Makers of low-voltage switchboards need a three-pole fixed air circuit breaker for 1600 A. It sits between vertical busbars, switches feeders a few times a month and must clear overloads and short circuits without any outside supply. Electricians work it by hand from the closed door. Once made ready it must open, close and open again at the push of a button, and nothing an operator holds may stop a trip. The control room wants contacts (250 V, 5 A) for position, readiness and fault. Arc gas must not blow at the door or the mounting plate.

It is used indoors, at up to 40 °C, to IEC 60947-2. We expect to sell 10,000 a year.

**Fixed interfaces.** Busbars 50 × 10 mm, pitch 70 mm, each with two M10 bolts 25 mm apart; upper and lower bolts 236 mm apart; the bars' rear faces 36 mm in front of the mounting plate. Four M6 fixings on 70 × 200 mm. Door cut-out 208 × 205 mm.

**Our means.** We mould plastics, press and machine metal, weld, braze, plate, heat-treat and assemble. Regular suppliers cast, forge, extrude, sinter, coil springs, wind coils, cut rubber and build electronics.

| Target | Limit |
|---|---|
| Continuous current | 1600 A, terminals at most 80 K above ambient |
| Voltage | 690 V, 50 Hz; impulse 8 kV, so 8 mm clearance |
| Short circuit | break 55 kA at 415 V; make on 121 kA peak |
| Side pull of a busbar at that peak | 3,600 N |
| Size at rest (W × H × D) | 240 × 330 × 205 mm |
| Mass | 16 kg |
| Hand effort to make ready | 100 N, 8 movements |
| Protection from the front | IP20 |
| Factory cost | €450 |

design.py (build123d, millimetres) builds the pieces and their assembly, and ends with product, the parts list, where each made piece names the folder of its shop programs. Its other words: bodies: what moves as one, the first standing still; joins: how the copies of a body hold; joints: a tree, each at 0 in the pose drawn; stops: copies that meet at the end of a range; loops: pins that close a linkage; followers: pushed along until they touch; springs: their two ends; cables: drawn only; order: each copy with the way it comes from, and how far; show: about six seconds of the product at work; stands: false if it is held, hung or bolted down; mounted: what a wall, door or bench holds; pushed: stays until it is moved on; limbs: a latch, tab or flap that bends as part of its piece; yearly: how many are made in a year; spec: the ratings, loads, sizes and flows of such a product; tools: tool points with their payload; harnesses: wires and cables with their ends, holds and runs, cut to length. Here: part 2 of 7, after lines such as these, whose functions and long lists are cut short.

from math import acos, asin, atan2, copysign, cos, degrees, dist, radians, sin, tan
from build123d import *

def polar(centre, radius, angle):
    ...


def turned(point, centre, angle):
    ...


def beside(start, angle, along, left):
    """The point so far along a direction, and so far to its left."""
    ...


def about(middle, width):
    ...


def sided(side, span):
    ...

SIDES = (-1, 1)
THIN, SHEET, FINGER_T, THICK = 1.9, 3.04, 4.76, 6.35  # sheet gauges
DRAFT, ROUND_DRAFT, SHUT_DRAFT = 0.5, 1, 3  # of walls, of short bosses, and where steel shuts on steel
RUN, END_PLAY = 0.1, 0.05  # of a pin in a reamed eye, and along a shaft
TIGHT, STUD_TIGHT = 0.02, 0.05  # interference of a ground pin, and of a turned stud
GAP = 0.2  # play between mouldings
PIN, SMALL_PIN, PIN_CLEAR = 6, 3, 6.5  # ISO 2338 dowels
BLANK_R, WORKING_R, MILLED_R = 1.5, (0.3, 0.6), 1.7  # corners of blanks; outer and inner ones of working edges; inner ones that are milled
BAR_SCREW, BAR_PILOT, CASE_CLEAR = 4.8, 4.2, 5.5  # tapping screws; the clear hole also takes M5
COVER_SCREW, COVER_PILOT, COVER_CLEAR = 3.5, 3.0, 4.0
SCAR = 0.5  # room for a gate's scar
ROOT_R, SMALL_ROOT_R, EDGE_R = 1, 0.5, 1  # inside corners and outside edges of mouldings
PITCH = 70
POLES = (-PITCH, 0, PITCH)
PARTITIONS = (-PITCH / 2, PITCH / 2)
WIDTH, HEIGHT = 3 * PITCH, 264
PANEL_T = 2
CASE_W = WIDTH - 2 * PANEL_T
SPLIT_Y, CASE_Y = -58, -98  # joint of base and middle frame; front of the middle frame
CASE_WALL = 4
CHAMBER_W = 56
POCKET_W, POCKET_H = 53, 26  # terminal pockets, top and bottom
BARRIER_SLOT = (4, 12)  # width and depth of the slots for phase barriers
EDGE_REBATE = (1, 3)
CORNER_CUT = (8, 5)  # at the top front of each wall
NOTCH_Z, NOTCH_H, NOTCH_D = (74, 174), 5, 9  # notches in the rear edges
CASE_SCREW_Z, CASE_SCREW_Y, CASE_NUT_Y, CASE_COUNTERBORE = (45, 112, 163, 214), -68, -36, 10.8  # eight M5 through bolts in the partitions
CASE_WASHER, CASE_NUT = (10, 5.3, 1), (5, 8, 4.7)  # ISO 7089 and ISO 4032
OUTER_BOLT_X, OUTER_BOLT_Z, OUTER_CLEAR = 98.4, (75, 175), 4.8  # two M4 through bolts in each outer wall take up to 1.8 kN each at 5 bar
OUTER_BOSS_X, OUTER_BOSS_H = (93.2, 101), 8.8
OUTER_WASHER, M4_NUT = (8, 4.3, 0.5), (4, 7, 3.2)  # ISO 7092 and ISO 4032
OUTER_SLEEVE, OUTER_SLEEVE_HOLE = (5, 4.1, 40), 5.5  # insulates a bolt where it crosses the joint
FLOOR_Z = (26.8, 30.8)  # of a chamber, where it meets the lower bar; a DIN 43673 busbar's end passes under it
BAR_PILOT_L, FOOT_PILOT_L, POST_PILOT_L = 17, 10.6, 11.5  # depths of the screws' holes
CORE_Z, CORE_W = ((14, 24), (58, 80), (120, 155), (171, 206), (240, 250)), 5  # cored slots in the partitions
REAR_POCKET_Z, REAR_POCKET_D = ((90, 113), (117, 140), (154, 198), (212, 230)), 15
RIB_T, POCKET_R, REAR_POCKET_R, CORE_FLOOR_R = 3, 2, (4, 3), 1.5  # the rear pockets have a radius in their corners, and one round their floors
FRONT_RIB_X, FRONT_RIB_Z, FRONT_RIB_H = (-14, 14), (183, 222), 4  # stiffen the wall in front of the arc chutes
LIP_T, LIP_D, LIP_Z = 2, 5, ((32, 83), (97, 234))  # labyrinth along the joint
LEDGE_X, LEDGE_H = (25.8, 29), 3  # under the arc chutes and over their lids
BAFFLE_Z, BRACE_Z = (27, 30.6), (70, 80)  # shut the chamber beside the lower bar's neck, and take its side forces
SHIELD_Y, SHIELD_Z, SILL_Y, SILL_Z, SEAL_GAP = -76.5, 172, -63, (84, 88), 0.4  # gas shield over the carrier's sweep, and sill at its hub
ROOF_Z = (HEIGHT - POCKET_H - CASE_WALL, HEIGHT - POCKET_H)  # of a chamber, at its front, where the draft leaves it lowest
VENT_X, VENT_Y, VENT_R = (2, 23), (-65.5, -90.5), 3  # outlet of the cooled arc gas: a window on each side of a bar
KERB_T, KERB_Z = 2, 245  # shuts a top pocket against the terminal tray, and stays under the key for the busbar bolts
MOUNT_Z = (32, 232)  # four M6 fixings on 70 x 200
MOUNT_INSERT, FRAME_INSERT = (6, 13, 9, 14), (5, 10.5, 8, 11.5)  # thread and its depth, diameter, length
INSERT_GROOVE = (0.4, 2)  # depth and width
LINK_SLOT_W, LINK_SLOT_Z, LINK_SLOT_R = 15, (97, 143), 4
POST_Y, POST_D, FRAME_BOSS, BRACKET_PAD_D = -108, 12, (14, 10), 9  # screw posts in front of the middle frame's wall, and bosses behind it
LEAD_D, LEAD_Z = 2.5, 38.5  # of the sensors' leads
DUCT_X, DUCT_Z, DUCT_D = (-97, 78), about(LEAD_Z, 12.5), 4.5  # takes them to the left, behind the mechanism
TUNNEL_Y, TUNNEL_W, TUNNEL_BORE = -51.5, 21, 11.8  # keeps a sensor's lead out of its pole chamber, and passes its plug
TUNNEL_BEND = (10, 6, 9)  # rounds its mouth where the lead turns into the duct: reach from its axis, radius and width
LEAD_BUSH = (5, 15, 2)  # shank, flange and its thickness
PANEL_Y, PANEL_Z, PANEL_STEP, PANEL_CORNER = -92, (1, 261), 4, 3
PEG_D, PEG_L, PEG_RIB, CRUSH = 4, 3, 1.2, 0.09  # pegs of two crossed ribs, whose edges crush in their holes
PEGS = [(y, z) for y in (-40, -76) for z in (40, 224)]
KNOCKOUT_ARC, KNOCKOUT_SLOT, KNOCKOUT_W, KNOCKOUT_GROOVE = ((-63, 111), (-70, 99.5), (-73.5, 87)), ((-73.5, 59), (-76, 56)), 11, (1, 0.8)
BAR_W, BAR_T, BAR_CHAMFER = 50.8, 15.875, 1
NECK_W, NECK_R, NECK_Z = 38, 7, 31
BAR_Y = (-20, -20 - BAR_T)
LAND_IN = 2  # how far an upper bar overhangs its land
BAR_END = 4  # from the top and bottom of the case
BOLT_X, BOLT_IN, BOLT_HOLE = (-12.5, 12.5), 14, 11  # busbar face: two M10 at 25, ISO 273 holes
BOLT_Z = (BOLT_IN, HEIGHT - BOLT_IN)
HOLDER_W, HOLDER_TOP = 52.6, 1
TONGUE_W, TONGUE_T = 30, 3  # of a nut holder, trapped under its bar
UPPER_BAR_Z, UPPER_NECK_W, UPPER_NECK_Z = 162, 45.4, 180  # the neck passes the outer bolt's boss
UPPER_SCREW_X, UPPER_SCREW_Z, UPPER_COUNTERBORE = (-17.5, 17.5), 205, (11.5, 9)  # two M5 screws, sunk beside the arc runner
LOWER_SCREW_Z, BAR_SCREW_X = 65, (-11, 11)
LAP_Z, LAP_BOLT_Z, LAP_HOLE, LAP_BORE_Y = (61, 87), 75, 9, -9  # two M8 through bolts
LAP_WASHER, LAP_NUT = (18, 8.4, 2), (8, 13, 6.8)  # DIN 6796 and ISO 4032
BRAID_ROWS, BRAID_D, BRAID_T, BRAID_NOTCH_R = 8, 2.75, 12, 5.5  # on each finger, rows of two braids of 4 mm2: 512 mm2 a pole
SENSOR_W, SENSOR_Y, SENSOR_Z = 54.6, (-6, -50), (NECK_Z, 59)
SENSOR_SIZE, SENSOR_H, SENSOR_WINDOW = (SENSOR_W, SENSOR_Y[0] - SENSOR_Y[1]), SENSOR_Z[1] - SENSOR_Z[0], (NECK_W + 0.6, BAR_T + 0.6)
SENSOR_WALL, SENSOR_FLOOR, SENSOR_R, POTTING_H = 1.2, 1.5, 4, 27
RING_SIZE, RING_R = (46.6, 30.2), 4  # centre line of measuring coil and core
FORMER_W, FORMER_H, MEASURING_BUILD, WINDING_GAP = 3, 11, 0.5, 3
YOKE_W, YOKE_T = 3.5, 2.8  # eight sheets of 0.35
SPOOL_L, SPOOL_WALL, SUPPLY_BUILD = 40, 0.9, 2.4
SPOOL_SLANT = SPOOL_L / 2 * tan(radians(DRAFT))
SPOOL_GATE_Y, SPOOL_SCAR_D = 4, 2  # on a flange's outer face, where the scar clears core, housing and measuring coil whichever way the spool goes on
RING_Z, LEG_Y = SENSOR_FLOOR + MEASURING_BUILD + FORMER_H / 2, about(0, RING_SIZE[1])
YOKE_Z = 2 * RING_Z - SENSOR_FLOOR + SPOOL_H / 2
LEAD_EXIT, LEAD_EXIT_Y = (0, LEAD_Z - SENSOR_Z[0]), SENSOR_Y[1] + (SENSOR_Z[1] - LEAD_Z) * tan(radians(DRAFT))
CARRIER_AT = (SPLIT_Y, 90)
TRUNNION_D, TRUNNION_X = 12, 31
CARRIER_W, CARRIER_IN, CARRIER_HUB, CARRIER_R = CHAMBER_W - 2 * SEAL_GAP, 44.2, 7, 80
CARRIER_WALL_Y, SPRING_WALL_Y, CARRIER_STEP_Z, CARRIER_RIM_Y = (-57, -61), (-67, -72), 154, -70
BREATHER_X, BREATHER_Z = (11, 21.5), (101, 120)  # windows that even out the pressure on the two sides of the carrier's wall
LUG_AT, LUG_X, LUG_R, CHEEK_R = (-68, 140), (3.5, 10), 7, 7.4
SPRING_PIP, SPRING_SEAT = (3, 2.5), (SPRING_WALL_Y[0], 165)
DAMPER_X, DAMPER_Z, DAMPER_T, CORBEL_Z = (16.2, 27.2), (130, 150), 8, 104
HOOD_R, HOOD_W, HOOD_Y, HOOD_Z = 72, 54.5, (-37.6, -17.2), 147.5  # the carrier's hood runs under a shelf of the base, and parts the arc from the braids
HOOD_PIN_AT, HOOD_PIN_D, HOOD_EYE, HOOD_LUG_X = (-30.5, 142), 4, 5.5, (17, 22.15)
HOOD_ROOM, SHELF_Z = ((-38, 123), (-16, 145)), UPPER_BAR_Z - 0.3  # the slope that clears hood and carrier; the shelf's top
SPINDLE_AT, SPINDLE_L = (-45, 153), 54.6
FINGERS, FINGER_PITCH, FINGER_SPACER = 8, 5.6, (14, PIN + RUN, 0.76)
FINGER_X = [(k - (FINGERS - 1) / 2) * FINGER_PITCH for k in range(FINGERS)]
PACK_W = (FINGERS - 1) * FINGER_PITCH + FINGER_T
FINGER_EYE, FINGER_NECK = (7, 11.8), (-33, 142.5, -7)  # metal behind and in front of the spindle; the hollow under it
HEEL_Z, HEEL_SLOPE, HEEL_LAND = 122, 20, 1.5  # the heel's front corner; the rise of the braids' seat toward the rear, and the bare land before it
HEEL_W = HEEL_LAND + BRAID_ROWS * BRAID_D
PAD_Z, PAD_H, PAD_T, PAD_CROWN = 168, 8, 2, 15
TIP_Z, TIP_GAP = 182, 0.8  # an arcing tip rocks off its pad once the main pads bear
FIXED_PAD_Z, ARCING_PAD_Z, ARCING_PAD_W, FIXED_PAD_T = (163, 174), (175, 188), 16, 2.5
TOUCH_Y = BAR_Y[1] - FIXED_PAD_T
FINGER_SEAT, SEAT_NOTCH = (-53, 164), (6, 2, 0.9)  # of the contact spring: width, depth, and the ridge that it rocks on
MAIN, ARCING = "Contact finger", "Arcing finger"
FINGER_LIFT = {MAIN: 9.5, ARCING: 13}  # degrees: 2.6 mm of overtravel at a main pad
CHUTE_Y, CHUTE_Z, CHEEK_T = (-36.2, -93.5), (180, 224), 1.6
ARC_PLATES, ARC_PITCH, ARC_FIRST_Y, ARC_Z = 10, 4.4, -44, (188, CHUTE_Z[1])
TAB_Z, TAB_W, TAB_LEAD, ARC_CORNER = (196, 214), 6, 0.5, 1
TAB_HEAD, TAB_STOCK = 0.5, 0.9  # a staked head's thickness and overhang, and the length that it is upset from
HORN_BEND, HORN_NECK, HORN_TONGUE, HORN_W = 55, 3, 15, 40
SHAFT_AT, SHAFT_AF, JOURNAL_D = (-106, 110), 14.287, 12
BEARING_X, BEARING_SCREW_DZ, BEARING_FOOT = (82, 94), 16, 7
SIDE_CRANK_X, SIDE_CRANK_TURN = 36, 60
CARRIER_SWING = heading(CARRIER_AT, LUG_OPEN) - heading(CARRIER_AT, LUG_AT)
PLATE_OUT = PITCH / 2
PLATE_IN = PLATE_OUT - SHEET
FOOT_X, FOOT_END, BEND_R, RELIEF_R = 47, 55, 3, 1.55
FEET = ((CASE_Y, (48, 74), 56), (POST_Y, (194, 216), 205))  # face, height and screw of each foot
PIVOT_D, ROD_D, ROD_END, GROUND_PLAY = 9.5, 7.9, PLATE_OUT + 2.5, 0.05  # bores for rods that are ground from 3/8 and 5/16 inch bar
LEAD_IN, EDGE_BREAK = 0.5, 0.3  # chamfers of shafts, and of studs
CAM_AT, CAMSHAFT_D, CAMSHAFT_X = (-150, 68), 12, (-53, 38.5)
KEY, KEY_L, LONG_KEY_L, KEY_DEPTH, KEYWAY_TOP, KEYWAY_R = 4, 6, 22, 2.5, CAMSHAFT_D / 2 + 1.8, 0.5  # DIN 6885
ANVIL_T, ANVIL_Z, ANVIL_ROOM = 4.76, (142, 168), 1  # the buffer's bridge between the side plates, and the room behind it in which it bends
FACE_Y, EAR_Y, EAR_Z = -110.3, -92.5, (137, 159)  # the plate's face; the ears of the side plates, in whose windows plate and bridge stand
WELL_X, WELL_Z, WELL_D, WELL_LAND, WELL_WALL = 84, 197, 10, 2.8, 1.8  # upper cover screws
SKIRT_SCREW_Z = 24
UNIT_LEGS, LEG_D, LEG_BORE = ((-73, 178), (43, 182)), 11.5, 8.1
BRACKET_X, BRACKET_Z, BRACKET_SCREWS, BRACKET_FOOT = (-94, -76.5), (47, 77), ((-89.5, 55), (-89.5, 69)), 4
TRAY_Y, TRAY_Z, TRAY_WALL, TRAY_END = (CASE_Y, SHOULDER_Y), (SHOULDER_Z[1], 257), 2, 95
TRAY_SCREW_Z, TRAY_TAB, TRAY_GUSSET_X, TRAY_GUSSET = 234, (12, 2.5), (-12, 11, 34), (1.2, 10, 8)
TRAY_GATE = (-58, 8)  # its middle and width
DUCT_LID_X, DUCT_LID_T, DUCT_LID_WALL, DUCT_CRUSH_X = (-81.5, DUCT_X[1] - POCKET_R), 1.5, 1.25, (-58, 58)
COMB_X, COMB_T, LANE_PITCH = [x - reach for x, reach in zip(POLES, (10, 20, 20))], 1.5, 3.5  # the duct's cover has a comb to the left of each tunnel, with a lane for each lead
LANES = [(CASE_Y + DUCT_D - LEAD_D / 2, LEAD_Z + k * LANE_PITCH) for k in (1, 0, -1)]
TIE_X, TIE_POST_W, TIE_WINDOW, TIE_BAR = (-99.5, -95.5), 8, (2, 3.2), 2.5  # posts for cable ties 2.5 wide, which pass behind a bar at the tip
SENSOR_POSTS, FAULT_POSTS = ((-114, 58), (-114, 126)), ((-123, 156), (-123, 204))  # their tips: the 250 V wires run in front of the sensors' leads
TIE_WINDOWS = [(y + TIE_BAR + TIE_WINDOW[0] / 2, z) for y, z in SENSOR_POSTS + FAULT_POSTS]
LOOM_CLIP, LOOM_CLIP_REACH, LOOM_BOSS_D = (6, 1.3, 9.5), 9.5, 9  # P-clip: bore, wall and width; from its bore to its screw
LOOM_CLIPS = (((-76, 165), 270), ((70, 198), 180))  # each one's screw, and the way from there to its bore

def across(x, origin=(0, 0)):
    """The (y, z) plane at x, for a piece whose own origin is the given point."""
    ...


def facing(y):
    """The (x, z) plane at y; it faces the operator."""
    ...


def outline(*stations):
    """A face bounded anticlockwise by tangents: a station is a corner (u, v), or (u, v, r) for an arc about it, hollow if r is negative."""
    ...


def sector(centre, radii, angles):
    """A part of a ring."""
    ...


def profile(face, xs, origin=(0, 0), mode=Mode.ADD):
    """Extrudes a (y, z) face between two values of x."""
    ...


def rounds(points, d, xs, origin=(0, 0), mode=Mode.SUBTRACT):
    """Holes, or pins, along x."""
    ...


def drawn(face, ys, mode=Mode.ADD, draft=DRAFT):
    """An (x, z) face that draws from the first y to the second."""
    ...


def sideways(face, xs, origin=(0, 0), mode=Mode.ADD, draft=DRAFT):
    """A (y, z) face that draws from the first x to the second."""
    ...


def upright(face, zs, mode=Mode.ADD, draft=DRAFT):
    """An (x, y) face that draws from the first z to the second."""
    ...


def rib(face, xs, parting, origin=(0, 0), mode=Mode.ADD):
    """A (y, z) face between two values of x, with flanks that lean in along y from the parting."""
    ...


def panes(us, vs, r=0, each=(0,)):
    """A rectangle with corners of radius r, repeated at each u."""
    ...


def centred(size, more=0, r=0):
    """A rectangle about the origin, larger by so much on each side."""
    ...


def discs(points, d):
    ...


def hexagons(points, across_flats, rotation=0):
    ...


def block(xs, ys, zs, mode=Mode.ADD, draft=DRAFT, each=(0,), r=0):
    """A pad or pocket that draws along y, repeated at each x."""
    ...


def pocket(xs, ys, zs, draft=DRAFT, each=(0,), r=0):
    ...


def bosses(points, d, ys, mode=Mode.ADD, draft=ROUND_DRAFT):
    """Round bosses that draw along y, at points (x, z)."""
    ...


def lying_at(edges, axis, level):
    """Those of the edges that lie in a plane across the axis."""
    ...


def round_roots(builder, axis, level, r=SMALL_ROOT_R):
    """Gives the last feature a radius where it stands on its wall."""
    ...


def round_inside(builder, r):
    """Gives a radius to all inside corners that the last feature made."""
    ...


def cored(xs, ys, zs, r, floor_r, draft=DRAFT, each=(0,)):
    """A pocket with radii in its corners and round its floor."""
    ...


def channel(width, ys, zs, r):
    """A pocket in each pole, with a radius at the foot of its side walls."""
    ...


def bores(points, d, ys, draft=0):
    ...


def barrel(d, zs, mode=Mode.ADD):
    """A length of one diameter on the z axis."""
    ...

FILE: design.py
def groove(d, root, zs):
    with BuildSketch(mode=Mode.PRIVATE) as ring:
        Circle(d / 2 + 1)
        Circle(root / 2, mode=Mode.SUBTRACT)
    extrude(Plane.XY.offset(min(zs)) * ring.sketch, abs(zs[1] - zs[0]), mode=Mode.SUBTRACT)


def keyed_bore(angle, length=THICK):
    """The seat of a hub on the camshaft, with a DIN 6885 keyway."""
    with BuildSketch(mode=Mode.PRIVATE) as sketch:
        Circle(CAMSHAFT_D / 2)
        RectangleRounded(KEYWAY_TOP, KEY, KEYWAY_R, rotation=angle, align=(Align.MIN, Align.CENTER))
    profile(sketch.sketch, (0, length), mode=Mode.SUBTRACT)


def crush_pegs(points, hole):
    """Two crossed ribs at each point, whose edges crush in a hole."""
    with BuildSketch(mode=Mode.PRIVATE) as sketch:
        with Locations(*points):
            Rectangle(2 * hole, PEG_RIB)
            Rectangle(PEG_RIB, 2 * hole)
        add(discs(points, hole + CRUSH), mode=Mode.INTERSECT)
    return sketch.sketch


def grid(xs, zs):
    return [(x, z) for x in xs for z in zs]


def end_edges(part):
    ends = part.edges().group_by(Axis.Z)
    return ends[0] + ends[-1]


# ---- Case
CASE_SCREWS, MOUNTS = grid(PARTITIONS, CASE_SCREW_Z), grid(PARTITIONS, MOUNT_Z)
OUTER_BOLTS = grid(about(0, 2 * OUTER_BOLT_X), OUTER_BOLT_Z)
UPPER_SCREWS, LAP_BOLTS = (grid([x + dx for x in POLES for dx in xs], [z]) for xs, z in ((UPPER_SCREW_X, UPPER_SCREW_Z), (BAR_SCREW_X, LAP_BOLT_Z)))
LOWER_SCREWS = grid(POLES, [LOWER_SCREW_Z])
LOW_FEET, HIGH_FEET = (grid(about(0, 2 * FOOT_X), [z]) for _, _, z in FEET)
BEARING_FEET = grid(about(0, sum(BEARING_X)), about(SHAFT_AT[1], 2 * BEARING_SCREW_DZ))
MOUNT_INSERTS = [Location((x, 0, z), (90, 0, 0)) for x, z in MOUNTS]
BAR_INSERTS = [Location((x, BAR_Y[0], z), (-90, 0, 0)) for x, z in UPPER_SCREWS]
FRAME_INSERTS = [Location((x, y, z), (-90, 0, 0)) for y, feet in ((CASE_Y, LOW_FEET + BEARING_FEET), (POST_Y, HIGH_FEET)) for x, z in feet]


def insert_blank(size):
    *_, d, length = size
    with BuildPart(mode=Mode.PRIVATE) as blank:
        barrel(d, (0, length))
        for z in (length / 3, 2 * length / 3):
            groove(d, d - 2 * INSERT_GROOVE[0], about(z, INSERT_GROOVE[1]))
    return blank.part


def make_insert(size):
    """Blind brass insert; the case is moulded into its knurl and its two grooves."""
    thread, depth, *_ = size
    with BuildPart() as insert:
        add(insert_blank(size))
        barrel(thread, (0, depth), Mode.SUBTRACT)
    return insert.part


def case_ends(to_y, open_ends):
    """Barrier slots and edge rebates, which run through base and middle frame alike, and the terminal pockets of the given ends."""
    ys, slant = (to_y, SPLIT_Y), abs(to_y - SPLIT_Y) * tan(radians(DRAFT))
    for end, inward in ((0, 1), (HEIGHT, -1)):
        terminals = [((POCKET_W, POCKET_H), POLES, POCKET_R + slant)] if end in open_ends else []
        for (width, depth), each, r in (*terminals, (BARRIER_SLOT, PARTITIONS, ROOT_R + slant)):
            pocket(about(0, width + 2 * slant), ys, (end - inward * depth, end + inward * (depth + slant)), each=each, r=r)
    for side in SIDES:
        edge = side * CASE_W / 2
        with BuildSketch(mode=Mode.PRIVATE) as rebate:
            with Locations((edge, HEIGHT)):
                Rectangle(2 * EDGE_REBATE[0], 2 * EDGE_REBATE[1])
        way = Vector(-side * slant, to_y - SPLIT_Y, -slant)
        extrude(facing(SPLIT_Y) * rebate.sketch, way.length + 1, dir=way.normalized(), mode=Mode.SUBTRACT)
        low, (y, z) = [p for p in PEGS if min(ys) < p[0] < max(ys)]  # a hole and a slot for the side panel's pegs
        depth = (edge, edge - side * (PEG_L + 0.3))
        rounds([low], PEG_D, depth)
        profile(outline((y, z - 1, PEG_D / 2), (y, z + 1, PEG_D / 2)), depth, mode=Mode.SUBTRACT)
    for x in POLES:
        rounds([CARRIER_AT], TRUNNION_D + GAP, about(x, 2 * (TRUNNION_X + GAP)))


def outer_bosses(from_y, to_y):
    """A boss inside the outer wall for each of its bolts, from a chamber's floor to the joint, and the hole, which is wider round the sleeve."""
    for side, z in grid(SIDES, OUTER_BOLT_Z):
        block(sided(side, OUTER_BOSS_X), (from_y, SPLIT_Y), about(z, OUTER_BOSS_H), r=ROOT_R)
    bores(OUTER_BOLTS, OUTER_SLEEVE_HOLE, (SPLIT_Y, SPLIT_Y + copysign(OUTER_SLEEVE[2] / 2 + GAP, to_y - SPLIT_Y)), DRAFT)
    bores(OUTER_BOLTS, OUTER_CLEAR, (SPLIT_Y + copysign(OUTER_SLEEVE[2] / 2, to_y - SPLIT_Y), to_y), DRAFT)


def hood_room():
    """Where the hoods swing in the base; its roof is the shelves' underside."""
    (_, low), (back, high) = HOOD_ROOM
    with BuildPart(mode=Mode.PRIVATE) as room:
        block(about(0, CHAMBER_W), (SPLIT_Y, back), (low, UPPER_BAR_Z + 1), each=POLES)
        sweep_room = outline(HOOD_ROOM[0], (back + 1, high + 1), (back + 1, UPPER_BAR_Z), (HOOD_ROOM[0][0], UPPER_BAR_Z)) & discs([CARRIER_AT], 2 * (HOOD_R + SEAL_GAP))
        profile(sweep_room, about(0, WIDTH), mode=Mode.INTERSECT)
        fillet(room.edges().filter_by_position(Axis.Y, BAR_Y[1], 0), ROOT_R)
    return room.part


def make_base():
    """Glass polyester rear half of the case: three pole chambers with seats for bars, sensors and chutes."""
    with BuildPart() as base:
        block(about(0, CASE_W), (SPLIT_Y, 0), (0, HEIGHT))
        case_ends(0, (0, HEIGHT))
        channel(CHAMBER_W, (SPLIT_Y, BAR_Y[1]), (POCKET_H - 1, HEIGHT - POCKET_H + 1), ROOT_R)
        channel(BAR_W + 3 * GAP, BAR_Y[::-1], (POCKET_H - 2, HOOD_Z), POCKET_R)
        cored(about(0, SENSOR_W + 4 * GAP), (BAR_Y[1] - ROOT_R, SENSOR_Y[0] + GAP), (SENSOR_Z[0] - 2 * GAP, SENSOR_Z[1] + 3 * GAP), ROOT_R, SMALL_ROOT_R, each=POLES)
        for side in SIDES:
            for z in (CHUTE_Z[0] - LEDGE_H, ROOF_Z[0]):
                block(sided(side, LEDGE_X), (BAR_Y[1], SPLIT_Y + LIP_D + 1), (z, z + LEDGE_H), each=POLES)
            beside_neck = sided(side, (NECK_W / 2 + RUN, CHAMBER_W / 2))
            shoulders = discs([(x + side * (NECK_W / 2 + NECK_R), NECK_Z) for x in POLES], 2 * NECK_R - 3 * RUN)
            drawn(shoulders & panes(beside_neck, BAFFLE_Z, each=POLES), BAR_Y)
            block(beside_neck, BAR_Y, BRACE_Z, each=POLES)
            for low, high in LIP_Z:
                pocket(sided(side, (CHAMBER_W / 2 - 1, CHAMBER_W / 2 + LIP_T + GAP)), (SPLIT_Y, SPLIT_Y + LIP_D + GAP), (low - GAP, high + GAP), each=POLES)
        # The upper bars lie on lands, so that their square edges clear the radius
        cored(about(0, BAR_W + 3 * GAP), (BAR_Y[1], BAR_Y[0] + ROOT_R), (SHELF_Z, HEIGHT - BOLT_IN), POCKET_R, ROOT_R, each=POLES)
        block(about(0, BAR_W - 2 * LAND_IN), (BAR_Y[0] + ROOT_R, BAR_Y[0]), (UPPER_BAR_Z + LAND_IN, ROOF_Z[1] - 2 * LAND_IN), each=POLES, r=ROOT_R)
        round_roots(base, Axis.Y, BAR_Y[0] + ROOT_R)
        add(hood_room(), mode=Mode.SUBTRACT)
        outer_bosses(BAR_Y[0] + ROOT_R, -REAR_POCKET_D)
        for z in (POCKET_H, HEIGHT - POCKET_H):
            pocket(about(0, TONGUE_W + 2 * GAP), (BAR_Y[0], BAR_Y[0] + TONGUE_T), about(z, 2 * TONGUE_T), each=POLES)
        for zs in REAR_POCKET_Z:
            for side in SIDES:
                cored(sided(side, (RIB_T / 2, BAR_W / 2)), (0, -REAR_POCKET_D), zs, *REAR_POCKET_R, ROUND_DRAFT, POLES)
        for zs in CORE_Z:
            cored(about(0, CORE_W), (0, SPLIT_Y + 2 * CASE_WALL), zs, POCKET_R, CORE_FLOOR_R, each=PARTITIONS)
        cored(about(0, CORE_W + 1), (0, CASE_NUT_Y + CASE_NUT[2]), (CASE_SCREW_Z[0], CASE_SCREW_Z[-1]), POCKET_R, CORE_FLOOR_R, each=PARTITIONS)
        for side, z in grid(SIDES, OUTER_BOLT_Z):  # the notches in the rear edges hold the outer bolts' nuts
            pocket(sided(side, (OUTER_BOSS_X[0], WIDTH / 2)), (-REAR_POCKET_D, 0), about(z, M4_NUT[1] + GAP), -DRAFT, r=ROOT_R)
        drawn(hexagons(CASE_SCREWS, CASE_NUT[1] + GAP, 30), (CASE_NUT_Y, 0), Mode.SUBTRACT, -DRAFT)
        bores(CASE_SCREWS, CASE_CLEAR, (CASE_NUT_Y, SPLIT_Y), -DRAFT)
        bores(LOWER_SCREWS, BAR_PILOT, (BAR_Y[0], BAR_Y[0] + BAR_PILOT_L), DRAFT)
        drawn(hexagons(LAP_BOLTS, LAP_NUT[1] + 2 * GAP, 30), (BAR_Y[0], BAR_Y[0] + LAP_NUT[2] + GAP), Mode.SUBTRACT)
        bores(LAP_BOLTS, LAP_HOLE, (BAR_Y[0], LAP_BORE_Y), DRAFT)
        add(placed(insert_blank(MOUNT_INSERT), MOUNT_INSERTS) + placed(insert_blank(FRAME_INSERT), BAR_INSERTS), mode=Mode.SUBTRACT)
    return base.part


def lead_tunnel(x, mode=Mode.ADD):
    drawn(outline(*grid(about(x, TUNNEL_W), [POCKET_H + 1]), (x, LEAD_Z, TUNNEL_W / 2)), (CASE_Y + CASE_WALL, TUNNEL_Y), mode, SHUT_DRAFT)


def tunnel_bend():
    """The room of a lead where it turns from its tunnel into the duct."""
    (reach, radius, width), floor = TUNNEL_BEND, CASE_Y + DUCT_D
    with BuildPart(mode=Mode.PRIVATE) as room:
        block((-reach - 1, 0), (CASE_Y, floor + radius), about(LEAD_Z, width))
        upright(outline(*[(x, floor + radius, radius) for x in (-2 * reach, -reach)]), DUCT_Z, Mode.SUBTRACT, 0)
    return room.part


def chamber_room():
    """A pole's chamber in the middle frame, with its shield, ledges, corbels, sill, and the tunnel for the sensor's lead.
    The corners have half the wall as their radius, and less where chute, dampers and the carrier's rim come close."""
    inner = CASE_Y + CASE_WALL
    shield = outline((inner - 1, LINK_SLOT_Z[1]), (SHIELD_Y, LINK_SLOT_Z[1]), (SHIELD_Y, SHIELD_Z), (inner - 1, SHIELD_Z + 0.5)) - discs([CARRIER_AT], 2 * (CARRIER_R + SEAL_GAP))
    low, high = (opened((CARRIER_WALL_Y[1] - DAMPER_T, z)) for z in (DAMPER_Z[0] - 1, DAMPER_Z[1]))
    corbel = outline((inner - 1, CORBEL_Z), low, high, (inner - 1, high[1] + 0.5))  # leads a damper's blow into the side wall
    with BuildPart(mode=Mode.PRIVATE) as room:
        block(about(0, CHAMBER_W), (SPLIT_Y, inner), (FLOOR_Z[1], ROOF_Z[0] + (SPLIT_Y - inner) * tan(radians(DRAFT))))
        profile(shield, about(0, CHAMBER_W), mode=Mode.SUBTRACT)
        pocket(about(0, PITCH), (inner, SPLIT_Y), SILL_Z)
        pocket(about(0, PITCH), (inner, inner + DUCT_D), (POCKET_H + 1, DUCT_Z[1] + 3))
        for side in SIDES:
            rib(corbel, sided(side, (DAMPER_X[0] - 1, PITCH / 2)), inner, mode=Mode.SUBTRACT)
            pocket(sided(side, LEDGE_X), (inner, SHIELD_Y), (SHIELD_Z - 1, CHUTE_Z[0]))
        lead_tunnel(0, Mode.SUBTRACT)
        corners = room.edges().filter_by(lambda edge: not edge.is_interior) - lying_at(room.edges(), Axis.Y, SPLIT_Y)
        below_sill, at_shield = (corners.filter_by_position(Axis.Z, *zs) for zs in ((0, sum(SILL_Z) / 2), (DAMPER_Z[1], SHIELD_Z - 1)))
        fillet(below_sill, POCKET_R)
        fillet(corners - below_sill - at_shield, ROOT_R)
        fillet([room.edges().sort_by_distance(edge @ 0.5)[0] for edge in at_shield], SMALL_ROOT_R)
    return room.part


def make_middle_frame():
    """Glass polyester front half of the case. Its wall parts the poles from the mechanism; behind each link's slot the carrier runs close between a shield and a sill."""
    inner = CASE_Y + CASE_WALL
    cover_posts, clip_posts = grid(about(0, 2 * WELL_X), [WELL_Z]) + list(UNIT_LEGS), [point for point, _ in LOOM_CLIPS]
    with BuildPart() as frame:
        block(about(0, CASE_W), (SPLIT_Y, CASE_Y), (0, HEIGHT))
        case_ends(CASE_Y, [0])
        # The top pockets draw upward, and end at a kerb that keeps the exhaust out of the cover
        flare, floor = POCKET_H * tan(radians(DRAFT)), ROOF_Z[1] + POCKET_R
        for x in POLES:
            (left, right), feet = about(x, POCKET_W + 2 * flare), about(x, POCKET_W - 2 * POCKET_R)
            trough = outline((left, HEIGHT + 1), *[(foot, floor, POCKET_R) for foot in feet], (right, HEIGHT + 1))
            drawn(trough, (SPLIT_Y, CASE_Y + KERB_T), Mode.SUBTRACT, 0)
            round_inside(frame, ROOT_R)
            drawn(trough & panes((left, right), (KERB_Z, HEIGHT + 1)), (SPLIT_Y, CASE_Y), Mode.SUBTRACT, 0)
        pocket(about(TRAY_GATE[0], TRAY_GATE[1] + 2), (CASE_Y, CASE_Y + 2 * GAP), (TRAY_Z[0] - 1, KERB_Z + 1))  # clears the scar of the tray's gate
        corner = outline((CASE_Y, HEIGHT - CORNER_CUT[1]), (CASE_Y + CORNER_CUT[0], HEIGHT), (CASE_Y, HEIGHT))
        profile(corner, about(0, WIDTH), mode=Mode.SUBTRACT)
        add(placed(chamber_room(), [Pos(X=x) for x in POLES]), mode=Mode.SUBTRACT)
        # Tongues that shut the chambers down onto the lower bars
        block(about(0, CHAMBER_W - 3 * GAP), (SPLIT_Y, BAR_Y[1] - GAP), FLOOR_Z, each=POLES)
        pocket(about(0, CHAMBER_W), (SPLIT_Y, SILL_Y), about(CARRIER_AT[1], 3 * CARRIER_HUB), each=POLES)
        for x in POLES:
            lead_tunnel(x)
            rounds([CARRIER_AT], 2 * (CARRIER_HUB + SEAL_GAP), about(x, CHAMBER_W))
        for side in SIDES:
            for zs in LIP_Z:
                block(sided(side, (CHAMBER_W / 2, CHAMBER_W / 2 + LIP_T)), (SPLIT_Y, SPLIT_Y + LIP_D), zs, each=POLES)
            for z in OUTER_BOLT_Z:
                pocket(sided(side, OUTER_BOSS_X), (SPLIT_Y + LIP_D, SPLIT_Y), about(z, OUTER_BOSS_H))
            upright(panes(sided(side, VENT_X), VENT_Y, VENT_R, POLES), (ROOF_Z[1], ROOF_Z[0] - 1), Mode.SUBTRACT)
        outer_bosses(inner, CASE_Y)
        with BuildSketch(mode=Mode.PRIVATE) as ribs:
            for x in FRONT_RIB_X:
                add(panes(about(x, RIB_T), (SHIELD_Z, FRONT_RIB_Z[-1]), each=POLES))
            for z in FRONT_RIB_Z:
                add(panes(about(0, POCKET_W), about(z, RIB_T), each=POLES))
            fillet(ribs.vertices(), ROOT_R + GAP)
        drawn(ribs.sketch, (CASE_Y, CASE_Y - FRONT_RIB_H))
        round_roots(frame, Axis.Y, CASE_Y, ROOT_R)
        for y, z in SENSOR_POSTS + FAULT_POSTS:
            block(TIE_X, (CASE_Y, y), about(z, TIE_POST_W), r=ROOT_R)
            round_roots(frame, Axis.Y, CASE_Y, ROOT_R)
        for y, _ in (SENSOR_POSTS[0], FAULT_POSTS[0]):
            fillet(lying_at(frame.edges(), Axis.Y, y), SMALL_ROOT_R)
        for window in TIE_WINDOWS:
            profile(Pos(window) * centred(TIE_WINDOW, r=SMALL_ROOT_R), TIE_X, mode=Mode.SUBTRACT)
        block(BRACKET_X, (CASE_Y, CASE_Y - RIB_T), (DUCT_Z[1] + 3 * GAP, BRACKET_Z[0]), r=SMALL_ROOT_R)  # the actuator's bracket stands on it
        for x in POLES:
            (low, top), (left, right) = LINK_SLOT_Z, about(x, LINK_SLOT_W)
            slot = outline((left + ROOT_R, low + ROOT_R, ROOT_R), (right - ROOT_R, low + ROOT_R, ROOT_R),
                           (right - LINK_SLOT_R, top - LINK_SLOT_R, LINK_SLOT_R), (left + LINK_SLOT_R, top - LINK_SLOT_R, LINK_SLOT_R))
            drawn(slot, (CASE_Y, inner), Mode.SUBTRACT)
        # The wall stands back from the buffer's bridge, and the partitions take the side plates' ears
        pocket(about(0, PITCH), (CASE_Y, CASE_Y + ANVIL_ROOM), (ANVIL_Z[0] - 1, ANVIL_Z[1] + 1), SHUT_DRAFT)
        for side in SIDES:
            pocket(sided(side, (PLATE_IN - 0.6, PLATE_OUT + 1)), (CASE_Y, EAR_Y + ANVIL_ROOM), (EAR_Z[0] - 1, EAR_Z[1] + 1), r=SMALL_ROOT_R)
        pocket(about(0, 2 * BEARING_X[0]), (CASE_Y, CASE_Y + 1), about(SHAFT_AT[1], 10))  # trough for the pole shaft
        pocket((SIDE_CRANK_X - 0.5, SIDE_CRANK_X + SHEET + 0.5), (CASE_Y, CASE_Y + 6), (LINK_SLOT_Z[0], SHAFT_AT[1] + 18))
        for zs in CORE_Z[2:4]:
            cored(about(0, CORE_W), (CASE_Y, SPLIT_Y - 2 * CASE_WALL), zs, POCKET_R, CORE_FLOOR_R, each=PARTITIONS)
        bosses(LOW_FEET + BEARING_FEET, FRAME_BOSS[0], (inner, inner + FRAME_BOSS[1]))
        drawn(outline(*[(*point, BRACKET_PAD_D / 2) for point in BRACKET_SCREWS]), (inner, inner + FRAME_BOSS[1]), draft=ROUND_DRAFT)
        bosses(HIGH_FEET, FRAME_BOSS[0], (CASE_Y, POST_Y))
        bosses(cover_posts, POST_D, (CASE_Y, POST_Y))
        bosses(clip_posts, LOOM_BOSS_D, (CASE_Y, POST_Y))
        add(placed(insert_blank(FRAME_INSERT), FRAME_INSERTS), mode=Mode.SUBTRACT)
        bores(cover_posts + clip_posts, COVER_PILOT, (POST_Y, POST_Y + POST_PILOT_L), DRAFT)
        bores(grid(PARTITIONS, (SKIRT_SCREW_Z, TRAY_SCREW_Z)), COVER_PILOT, (CASE_Y, CASE_Y + POST_PILOT_L), DRAFT)
        bores(BRACKET_SCREWS, COVER_PILOT, (CASE_Y, CASE_Y + FOOT_PILOT_L), DRAFT)
        cored(DUCT_X, (CASE_Y, CASE_Y + DUCT_D), DUCT_Z, POCKET_R, SMALL_ROOT_R)
        fillet(lying_at(frame.edges(Select.LAST), Axis.Y, CASE_Y), SMALL_ROOT_R)
        bores(CASE_SCREWS, CASE_COUNTERBORE, (CASE_Y, CASE_SCREW_Y), DRAFT)
        bores(CASE_SCREWS, CASE_CLEAR, (CASE_SCREW_Y, SPLIT_Y), DRAFT)
        bores(grid(POLES, [LEAD_Z]), TUNNEL_BORE, (CASE_Y, TUNNEL_Y), DRAFT)
        add(placed(tunnel_bend(), [Pos(X=x) for x in POLES]), mode=Mode.SUBTRACT)
    return frame.part

def make_duct_cover():
    """Channel that lies flush in the duct, pressed by two pegs into the counterbores of the lowest case screws; crush ribs steady its ends.
    Its combs hold the sensors' leads, and it keeps the side plates' edges off them"""
    width, inside, floor = DUCT_Z[1] - DUCT_Z[0], CASE_Y + DUCT_LID_T, CASE_Y + DUCT_D
    with BuildPart() as peg:
        bosses([(0, 0)], CASE_COUNTERBORE - 2 * GAP, (CASE_Y, inside))
        drawn(Rot(Z=45) * crush_pegs([(0, 0)], CASE_COUNTERBORE), (CASE_Y, floor + PEG_L))
        fillet([edge for edge in peg.edges().filter_by_position(Axis.Y, inside - TIGHT, floor) if edge.is_interior], SMALL_ROOT_R)
        chamfer(peg.edges().group_by(Axis.Y)[-1], EDGE_BREAK)
    with BuildPart() as cover:
        block(DUCT_LID_X, (CASE_Y, floor), about(LEAD_Z, width - 2 * GAP))
        chamfer(lying_at(cover.edges(), Axis.Y, floor).filter_by(Axis.X), EDGE_BREAK)
        cored(about(0, WIDTH), (floor, inside), about(LEAD_Z, width - 2 * (GAP + DUCT_LID_WALL)), ROOT_R, SMALL_ROOT_R)
        fillet(cover.edges(Select.NEW).filter_by_position(Axis.X, *about(DUCT_LID_X[0], 1)), SMALL_ROOT_R)  # where the leads come out
        block(about(0, COMB_T), (inside, floor - GAP), about(LEAD_Z, width - 2 * DUCT_LID_WALL), each=COMB_X)
        for y, z in LANES:
            profile(outline((y, z, LEAD_D / 2), (y + LEAD_D, z, (LEAD_D + RUN) / 2)), DUCT_LID_X, mode=Mode.SUBTRACT)
        bosses(grid(DUCT_CRUSH_X, about(LEAD_Z, width + CRUSH - DUCT_LID_WALL)), DUCT_LID_WALL, (CASE_Y, CASE_Y + PEG_L), draft=DRAFT)
        add([Pos(x, 0, CASE_SCREW_Z[0]) * peg.part for x in PARTITIONS])
    return cover.part


def make_right_side_panel():
    """Insulating panel over the joint of the case, with two knock-outs for an interlock."""
    (low, high), (groove_w, groove_d) = PANEL_Z, KNOCKOUT_GROOVE
    with BuildPart() as panel:
        with BuildSketch(across(0)) as shape:
            add(panes((PANEL_Y, -NOTCH_D), PANEL_Z))
            fillet(shape.vertices().group_by(Axis.X)[0], PANEL_CORNER)
            add(panes((-NOTCH_D, 0), (low + PANEL_STEP, high - PANEL_STEP)))
            with Locations(*[(0, z) for z in NOTCH_Z]):
                Rectangle(2 * NOTCH_D, NOTCH_H, mode=Mode.SUBTRACT)
            fillet(shape.vertices().filter_by_position(Axis.X, -NOTCH_D - 1, 1), BLANK_R)
        extrude(amount=PANEL_T)
        fillet(panel.edges().group_by(Axis.X)[-1], EDGE_R)
        with BuildSketch(across(PANEL_T)):
            for width, mode in ((KNOCKOUT_W + groove_w, Mode.ADD), (KNOCKOUT_W - groove_w, Mode.SUBTRACT)):
                SlotArc(Edge.make_three_point_arc(*KNOCKOUT_ARC), width, mode=mode)
                add(outline(*[(*end, width / 2) for end in KNOCKOUT_SLOT]), mode=mode)
        extrude(amount=-groove_d, mode=Mode.SUBTRACT)
        profile(crush_pegs(PEGS, PEG_D), (-PEG_L, 0))
        chamfer(panel.edges().group_by(Axis.X)[0], EDGE_BREAK)
    return panel.part


def make_left_side_panel():
    return mirror(make_right_side_panel(), Plane.YZ)


def make_nut_holder():
    """Black block behind a main terminal that keeps its two M10 nuts; the origin is between them, on the rear face."""
    nuts = grid(BOLT_X, [0])
    with BuildPart() as holder:
        block(about(0, HOLDER_W), (BAR_Y[0], 0), (BOLT_IN - POCKET_H + 0.6, BOLT_IN - HOLDER_TOP))
        block(about(0, TONGUE_W), (BAR_Y[0], BAR_Y[0] + TONGUE_T), (BOLT_IN - POCKET_H - TONGUE_T + GAP, BOLT_IN - POCKET_H + 1))
        drawn(hexagons(nuts, 16.4), (BAR_Y[0], BAR_Y[0] + 8.6), Mode.SUBTRACT)  # ISO 4032 M10
        bores(nuts, 13, (BAR_Y[0], -3), DRAFT)
    return holder.part


# ---- Current path
def make_upper_terminal():
    """Silver-plated copper bar; the origin is between its busbar bolts, on the rear face."""
    screws, (sunk_d, sunk) = grid(UPPER_SCREW_X, [UPPER_SCREW_Z - BOLT_Z[1]]), UPPER_COUNTERBORE
    with BuildPart() as bar:
        block(about(0, BAR_W), (0, -BAR_T), (UPPER_BAR_Z - BOLT_Z[1], BOLT_IN - BAR_END), draft=0)
        chamfer(bar.edges().group_by(Axis.Z)[-1].sort_by(Axis.Y)[0], BAR_CHAMFER)
        for side in SIDES:
            pocket(sided(side, (UPPER_NECK_W / 2, BAR_W)), (0, -BAR_T), (-HEIGHT, UPPER_NECK_Z + NECK_R - BOLT_Z[1]), draft=0, r=NECK_R)
        bores(grid(BOLT_X, [0]), BOLT_HOLE, (0, -BAR_T))
        bores(screws, CASE_CLEAR, (0, -BAR_T))
        bores(screws, sunk_d, (sunk - BAR_T, -BAR_T))
    return bar.part


def make_lower_terminal():
    """Silver-plated copper bar, necked to pass the current sensor"""
    with BuildPart() as bar:
        block(about(0, BAR_W), (0, -BAR_T), (BAR_END - BOLT_IN, LAP_Z[1] - BOLT_IN), draft=0)
        chamfer(bar.edges().group_by(Axis.Z)[0].sort_by(Axis.Y)[0], BAR_CHAMFER)
        for side in SIDES:
            pocket(sided(side, (NECK_W / 2, BAR_W)), (0, -BAR_T), (NECK_Z - NECK_R - BOLT_IN, LAP_Z[1]), draft=0, r=NECK_R)
        bores(grid(BOLT_X, [0]), BOLT_HOLE, (0, -BAR_T))
        bores([(0, LOWER_SCREW_Z - BOLT_IN)], CASE_CLEAR, (0, -BAR_T))
        bores(grid(BAR_SCREW_X, [LAP_BOLT_Z - BOLT_IN]), LAP_HOLE, (0, -BAR_T))
    return bar.part


def fixed_pad(width, zs):
    with BuildPart() as pad:
        block(about(0, width), (0, -FIXED_PAD_T), about(0, zs[1] - zs[0]), draft=0)
    return pad.part


def make_fixed_pad():
    return fixed_pad(PACK_W + 1, FIXED_PAD_Z)


def make_arcing_pad():
    return fixed_pad(ARCING_PAD_W, ARCING_PAD_Z)


def make_finger_pad():
    """Crowned, so that it rolls on the fixed pad as its finger rocks; the origin is on the crown. An arcing tip has the same shape."""
    with BuildPart() as pad:
        profile(panes((-PAD_T, 1), about(0, PAD_H)) & Rot(Z=180) * discs([(PAD_CROWN, 0)], 2 * PAD_CROWN), about(0, FINGER_T))
    return pad.part


def on_heel(kind, along=0, above=0):
    """A point of a finger's heel, from the front corner, which lands on the carrier's wall at the end of the finger's lift."""
    lift = radians(FINGER_LIFT[kind])
    front = SPINDLE_AT[0] + (CARRIER_WALL_Y[0] - SPINDLE_AT[0] + (SPINDLE_AT[1] - HEEL_Z) * sin(lift)) / cos(lift)
    return beside((front, HEEL_Z), HEEL_SLOPE, along, above)


def finger(kind, *nose):
    """Copper finger with a notch for its spring. The heel's arm is 1.8 times the pad's, so that a short-circuit current presses the pad on:
    at 121 kA a pole's loop gives 5.3 N m and its springs 5.1, against the 8.6 with which the pads repel."""
    (width, depth, ridge), (behind, ahead) = SEAT_NOTCH, FINGER_EYE
    seat, floor, (low, high) = TOUCH_Y - PAD_T, FINGER_SEAT[0], about(FINGER_SEAT[1], width)
    with BuildPart() as blade:
        shape = outline(on_heel(kind), on_heel(kind, HEEL_W), on_heel(kind, HEEL_W, FINGER_T), FINGER_NECK, (*SPINDLE_AT, behind), *grid([seat], about(PAD_Z, PAD_H + 2)), *nose,
                        (floor - depth / 2, high + depth / 2), (floor + ridge, high), FINGER_SEAT, (floor + ridge, low), (floor - depth, low - 1), (*SPINDLE_AT, ahead))
        profile(shape, about(0, FINGER_T), SPINDLE_AT)
        rounds([(0, 0)], PIN, about(0, FINGER_T))
    return blade.part


def make_contact_finger():
    return finger(MAIN, (SPINDLE_AT[0], PAD_Z + PAD_H / 2, 3))


def make_arcing_finger():
    """The two in the middle of a pole are longer and lift further: their tips make first and break last, and spare the silver pads."""
    return finger(ARCING, *grid([TOUCH_Y - TIP_GAP - PAD_T], about(TIP_Z, PAD_H + 1)), (SPINDLE_AT[0] - 2, TIP_Z + 2, 3))


def opened(point, kind=None):
    """Where a point of the closed carrier, or of a finger of the given kind, lies with the contacts open."""
    return turned(turned(point, SPINDLE_AT, -FINGER_LIFT[kind]) if kind else point, CARRIER_AT, CARRIER_SWING)


def make_braid_end():
    """The pressed end in which a pole's braids meet; their other ends are welded to the fingers' heels. The origin is between its bolts."""
    with BuildPart() as end:
        block(about(0, PACK_W + 1), (0, -BRAID_T), [z - LAP_BOLT_Z for z in LAP_Z], draft=0)
        fillet(end.edges().filter_by(Axis.Z), 1)
        bores(grid(BAR_SCREW_X, [0]), LAP_HOLE, (0, -BRAID_T))
        drawn(outline(*[(0, z - LAP_BOLT_Z, BRAID_NOTCH_R) for z in (LAP_Z[0] - 1, LOWER_SCREW_Z)]), (0, -BRAID_T), Mode.SUBTRACT, 0)
    return end.part


def carrier_blank():
    """Glass polyester cradle of one pole's fingers, on two trunnions; the origin is on their axis.
    Its rim runs under the middle frame's shield, and its cheeks reach back to carry the hood."""
    (wall_in, wall_out), (seat_in, seat_out), step = CARRIER_WALL_Y, SPRING_WALL_Y, CARRIER_STEP_Z
    (parting, low), top, rear = CARRIER_AT, CARRIER_AT[1] + CARRIER_R, HOOD_PIN_AT[0] + HOOD_EYE + 1
    hub = discs([CARRIER_AT], 2 * CARRIER_HUB)
    with BuildPart() as carrier:
        body = outline((*CARRIER_AT, CARRIER_HUB), (HOOD_ROOM[0][0] + 4, HOOD_ROOM[0][1] - 2, -6), (*HOOD_PIN_AT, HOOD_EYE), (rear - 2, HOOD_Z - RUN), (HOOD_Y[0], HOOD_Z),
                       (*SPINDLE_AT, CHEEK_R), (parting, top), (CARRIER_RIM_Y, top + 1), (seat_out, step), (wall_out, step - 3), (wall_out, BREATHER_Z[0] - 1))
        rib(body & discs([CARRIER_AT], 2 * CARRIER_R), about(0, CARRIER_W), parting, CARRIER_AT)
        fingers = outline((wall_in, low), (rear, low), (rear, top + 1), (seat_in, top + 1), (seat_in, step + 3), (wall_in, step))
        rib(fingers - hub, about(0, CARRIER_IN + 2 * (rear - parting) * tan(radians(DRAFT))), rear, CARRIER_AT, Mode.SUBTRACT)
        lug = outline((wall_out, LUG_AT[1] - 30), (wall_out, step - 2), (seat_out + 1, step + 1), (*LUG_AT, LUG_R))
        for side in SIDES:
            pocket(sided(side, BREATHER_X), (wall_in - parting, wall_out - parting), [z - low for z in BREATHER_Z], ROUND_DRAFT, r=VENT_R)
            rib(lug, sided(side, LUG_X), wall_out, CARRIER_AT)
            rib(discs([CARRIER_AT], TRUNNION_D), sided(side, (CARRIER_W / 2 - 1, TRUNNION_X)), parting, CARRIER_AT)
        bosses(grid(FINGER_X, [SPRING_SEAT[1] - low]), SPRING_PIP[0], (seat_in - parting, seat_in + SPRING_PIP[1] - parting), draft=5)
    return carrier.part


def make_finger_carrier():
    with BuildPart() as carrier:
        add(carrier_blank())
        rounds([SPINDLE_AT, LUG_AT], PIN, about(0, CARRIER_W), CARRIER_AT)
        rounds([HOOD_PIN_AT], HOOD_PIN_D, about(0, CARRIER_W), CARRIER_AT)
    return carrier.part


def hood_blank():
    """Shuts the chamber behind the fingers; the origin is the carrier's. Its top is curved about the trunnions, so that the arc gas
    drives only the band between it and the carrier's rim: with what leaks past, 21 N m at 5 bar, or 4.4 J over the stroke."""
    (y, z), (front, back), eye = CARRIER_AT, HOOD_Y, HOOD_EYE - 0.5
    with BuildPart() as hood:
        for side in SIDES:
            upright(panes(sided(side, HOOD_LUG_X), (front - y, back - y)), (HOOD_Z - z, HOOD_PIN_AT[1] - HOOD_EYE - z))
        profile(outline((*HOOD_PIN_AT, eye), *grid(about(HOOD_PIN_AT[0], 2 * HOOD_EYE)[::-1], [HOOD_Z])), about(0, HOOD_W), CARRIER_AT, Mode.INTERSECT)
        upright(panes(about(0, HOOD_W), (front - y, back - y)), (HOOD_Z - z, HOOD_R))
        rounds([(0, 0)], 2 * HOOD_R, about(0, CARRIER_W), mode=Mode.INTERSECT)
    return hood.part


def make_carrier_hood():
    with BuildPart() as hood:
        add(hood_blank())
        rounds([HOOD_PIN_AT], HOOD_PIN_D + GAP, about(0, HOOD_W), CARRIER_AT)
    return hood.part


def make_spindle(d):
    """Non-magnetic pin of the fingers, or of the hood. It slips into the carrier, and the chamber's walls keep it there."""
    with BuildPart() as spindle:
        barrel(d - GROUND_PLAY, about(0, SPINDLE_L))
        chamfer(end_edges(spindle), LEAD_IN)
    return spindle.part


def make_finger_spacer():
    return tube(*FINGER_SPACER)


def make_carrier_damper():
    """Polyurethane of 95 Shore A, on which a cheek of the opening carrier lands. In a short circuit the two of a pole take 5.5 J, with 5.7 kN, in a quarter of their thickness."""
    with BuildPart() as damper:
        block(about(0, DAMPER_X[1] - DAMPER_X[0]), (0, -DAMPER_T), (0, DAMPER_Z[1] - DAMPER_Z[0]), draft=0, r=POCKET_R)
    return damper.part


# ---- Current sensor, about the lower bar, from its floor up
def sensor_room():
    """The trough between the housing's outer wall and the wall of its window."""
    with BuildPart(mode=Mode.PRIVATE) as room:
        upright(centred(SENSOR_SIZE, -SENSOR_WALL, SENSOR_R - SENSOR_WALL), (SENSOR_H, SENSOR_FLOOR))
        upright(centred(SENSOR_WINDOW, SENSOR_WALL + SENSOR_H * tan(radians(DRAFT)), SENSOR_WALL), (0, SENSOR_H), Mode.SUBTRACT)
        fillet(room.edges().group_by(Axis.Z)[0], SMALL_ROOT_R)
    return room.part


def make_sensor_housing():
    with BuildPart() as housing:
        upright(centred(SENSOR_SIZE, r=SENSOR_R), (SENSOR_H, 0))
        upright(centred(SENSOR_WINDOW, SENSOR_H * tan(radians(DRAFT)), ROOT_R), (0, SENSOR_H), Mode.SUBTRACT)
        add(sensor_room(), mode=Mode.SUBTRACT)
        bores([LEAD_EXIT], LEAD_BUSH[0], (LEG_Y[0], -SENSOR_SIZE[1]))
    return housing.part


def make_measuring_former():
    """Ring without iron that carries the measuring coil; the origin is in its middle."""
    slant = FORMER_H / 2 * tan(radians(ROUND_DRAFT))
    with BuildPart() as former:
        for z in about(0, FORMER_H):
            upright(centred(RING_SIZE, FORMER_W / 2, RING_R + FORMER_W / 2), (0, z), draft=ROUND_DRAFT)
            upright(centred(RING_SIZE, slant - FORMER_W / 2, RING_R + slant - FORMER_W / 2), (z, 0), Mode.SUBTRACT, ROUND_DRAFT)
    return former.part


def measuring_ring():
    half = FORMER_W / 2 + MEASURING_BUILD
    with BuildPart(mode=Mode.PRIVATE) as ring:
        extrude(centred(RING_SIZE, half, RING_R + half) - centred(RING_SIZE, -half, RING_R - half), FORMER_H / 2 + MEASURING_BUILD, both=True)
    return ring.part


def make_measuring_coil():
    """Rogowski coil of 1000 turns: 0.17 V at 1600 A and 50 Hz."""
    with BuildPart() as coil:
        add(measuring_ring())
        add(make_measuring_former(), mode=Mode.SUBTRACT)
        pocket(about(0, WINDING_GAP), (LEG_Y[0], -RING_SIZE[1]), (-WINDING_GAP, FORMER_H), draft=0)  # the first and the last turn part here, for the leads
    return coil.part


def make_sensor_core():
    """U of the supply transformer, in iron with 80 % nickel. It saturates, so that a pole gives 9 to 26 mA from 320 to 1600 A."""
    half = RING_SIZE[0] / 2
    with BuildPart() as core:
        with BuildSketch():
            add(panes((-half - YOKE_W / 2, half - YOKE_W / 2), about(0, RING_SIZE[1] + YOKE_W)))
            add(centred(RING_SIZE, -YOKE_W / 2), mode=Mode.SUBTRACT)
        extrude(amount=YOKE_T / 2, both=True)
    return core.part


def make_sensor_yoke():
    with BuildPart() as yoke:
        extrude(centred((YOKE_W, RING_SIZE[1] + YOKE_W)), YOKE_T / 2, both=True)
    return yoke.part


def round_leg(build, length, mode=Mode.ADD, leg=(0, 0)):
    """What lies within so much of a leg of the core, along x."""
    profile(Pos(leg) * centred((YOKE_W + GAP, YOKE_T + GAP), build, build), about(0, length), mode=mode)


def make_sensor_spool():
    with BuildPart() as spool:
        round_leg(SPOOL_WALL + SUPPLY_BUILD, SPOOL_L)
        add(make_supply_winding(), mode=Mode.SUBTRACT)
        for x in about(0, SPOOL_L):
            sideways(centred((YOKE_W + GAP, YOKE_T + GAP), SPOOL_SLANT, SMALL_ROOT_R), (x, 0), mode=Mode.SUBTRACT)
    return spool.part


def make_supply_winding():
    """2500 turns; the two of a sensor are in series."""
    with BuildPart() as winding:
        round_leg(SPOOL_WALL + SUPPLY_BUILD, SPOOL_L - 2 * SPOOL_WALL)
        round_leg(SPOOL_WALL, SPOOL_L, Mode.SUBTRACT)
    return winding.part


def make_sensor_potting():
    with BuildPart() as potting:
        add(sensor_room())
        split(bisect_by=Plane.XY.offset(POTTING_H), keep=Keep.BOTTOM)
        with Locations((0, 0, RING_Z)):
            add(measuring_ring(), mode=Mode.SUBTRACT)
        upright(centred(RING_SIZE, YOKE_W / 2) - centred(RING_SIZE, -YOKE_W / 2), about(YOKE_Z, YOKE_T), Mode.SUBTRACT, 0)
        for y in LEG_Y:
            round_leg(SPOOL_WALL + SUPPLY_BUILD, SPOOL_L, Mode.SUBTRACT, (y, YOKE_Z))
            rounds([(y + SPOOL_GATE_Y, YOKE_Z)], SPOOL_SCAR_D, (SPOOL_L / 2, SPOOL_L / 2 + SCAR))  # the scar of the spool's gate is cast in
        bores([LEAD_EXIT], LEAD_D, (LEG_Y[0], -SENSOR_SIZE[1]))  # the lead is cast in
    return potting.part


def make_lead_bush():
    """Seals the lead in the housing; its flange, on whose back the origin is, is squeezed by the end of the middle frame's tunnel."""
    shank, flange, thickness = LEAD_BUSH
    with BuildPart() as bush:
        barrel(flange, (0, thickness))
        barrel(shank + GAP, (0, -SENSOR_WALL))
        barrel(LEAD_D, (-SENSOR_WALL, thickness), Mode.SUBTRACT)
    return bush.part


# ---- Arc chute
def chute_tabs(is_set):
    """Two tabs on each side, before or after they are staked over the cheeks."""
    for side in SIDES:
        for z in TAB_Z:
            middle, outside = z - ARC_Z[0], BAR_W / 2 + CHEEK_T
            if is_set:
                block(sided(side, (BAR_W / 2, outside)), (0, -THIN), about(middle, TAB_W), draft=0)
                block(sided(side, (outside, outside + TAB_HEAD)), (TAB_HEAD, -THIN - TAB_HEAD), about(middle, TAB_W + 2 * TAB_HEAD), draft=0)
            else:
                block(sided(side, (BAR_W / 2 - 1, outside + TAB_STOCK)), (0, -THIN), about(middle, TAB_W), draft=0, r=TAB_LEAD)


def make_arc_plate(is_set=True):
    """Steel splitter plate; its vee draws the arc in."""
    half, height = BAR_W / 2, ARC_Z[1] - ARC_Z[0]
    with BuildPart() as plate:
        with BuildSketch(facing(0)) as shape:
            Polygon((-half, 0), (-half + 5, 0), (0, 13.5), (half - 5, 0), (half, 0), (half, height), (-half, height), align=None)
            fillet(shape.vertices(), ARC_CORNER)
        extrude(amount=THIN)
        chute_tabs(is_set)
    return plate.part


def make_arc_horn(is_set=True):
    """Last plate of the chute; its bent tongue takes the arc from the arcing fingers."""
    centre, height = (THIN, 0), ARC_Z[1] - ARC_Z[0]
    with BuildPart() as horn:
        block(about(0, BAR_W), (0, -THIN), (HORN_NECK, height), draft=0)
        fillet(horn.edges().filter_by(Axis.Y), ARC_CORNER)
        block(about(0, HORN_W), (0, -THIN), (0, HORN_NECK), draft=0)
        profile(sector(centre, (THIN, 2 * THIN), (180, 180 + HORN_BEND)), about(0, HORN_W))
        root = [polar(centre, r, 180 + HORN_BEND) for r in (THIN, 2 * THIN)]
        profile(outline(*root, *[polar(p, HORN_TONGUE, 270 + HORN_BEND) for p in root[::-1]]), about(0, HORN_W))
        chute_tabs(is_set)
    return horn.part
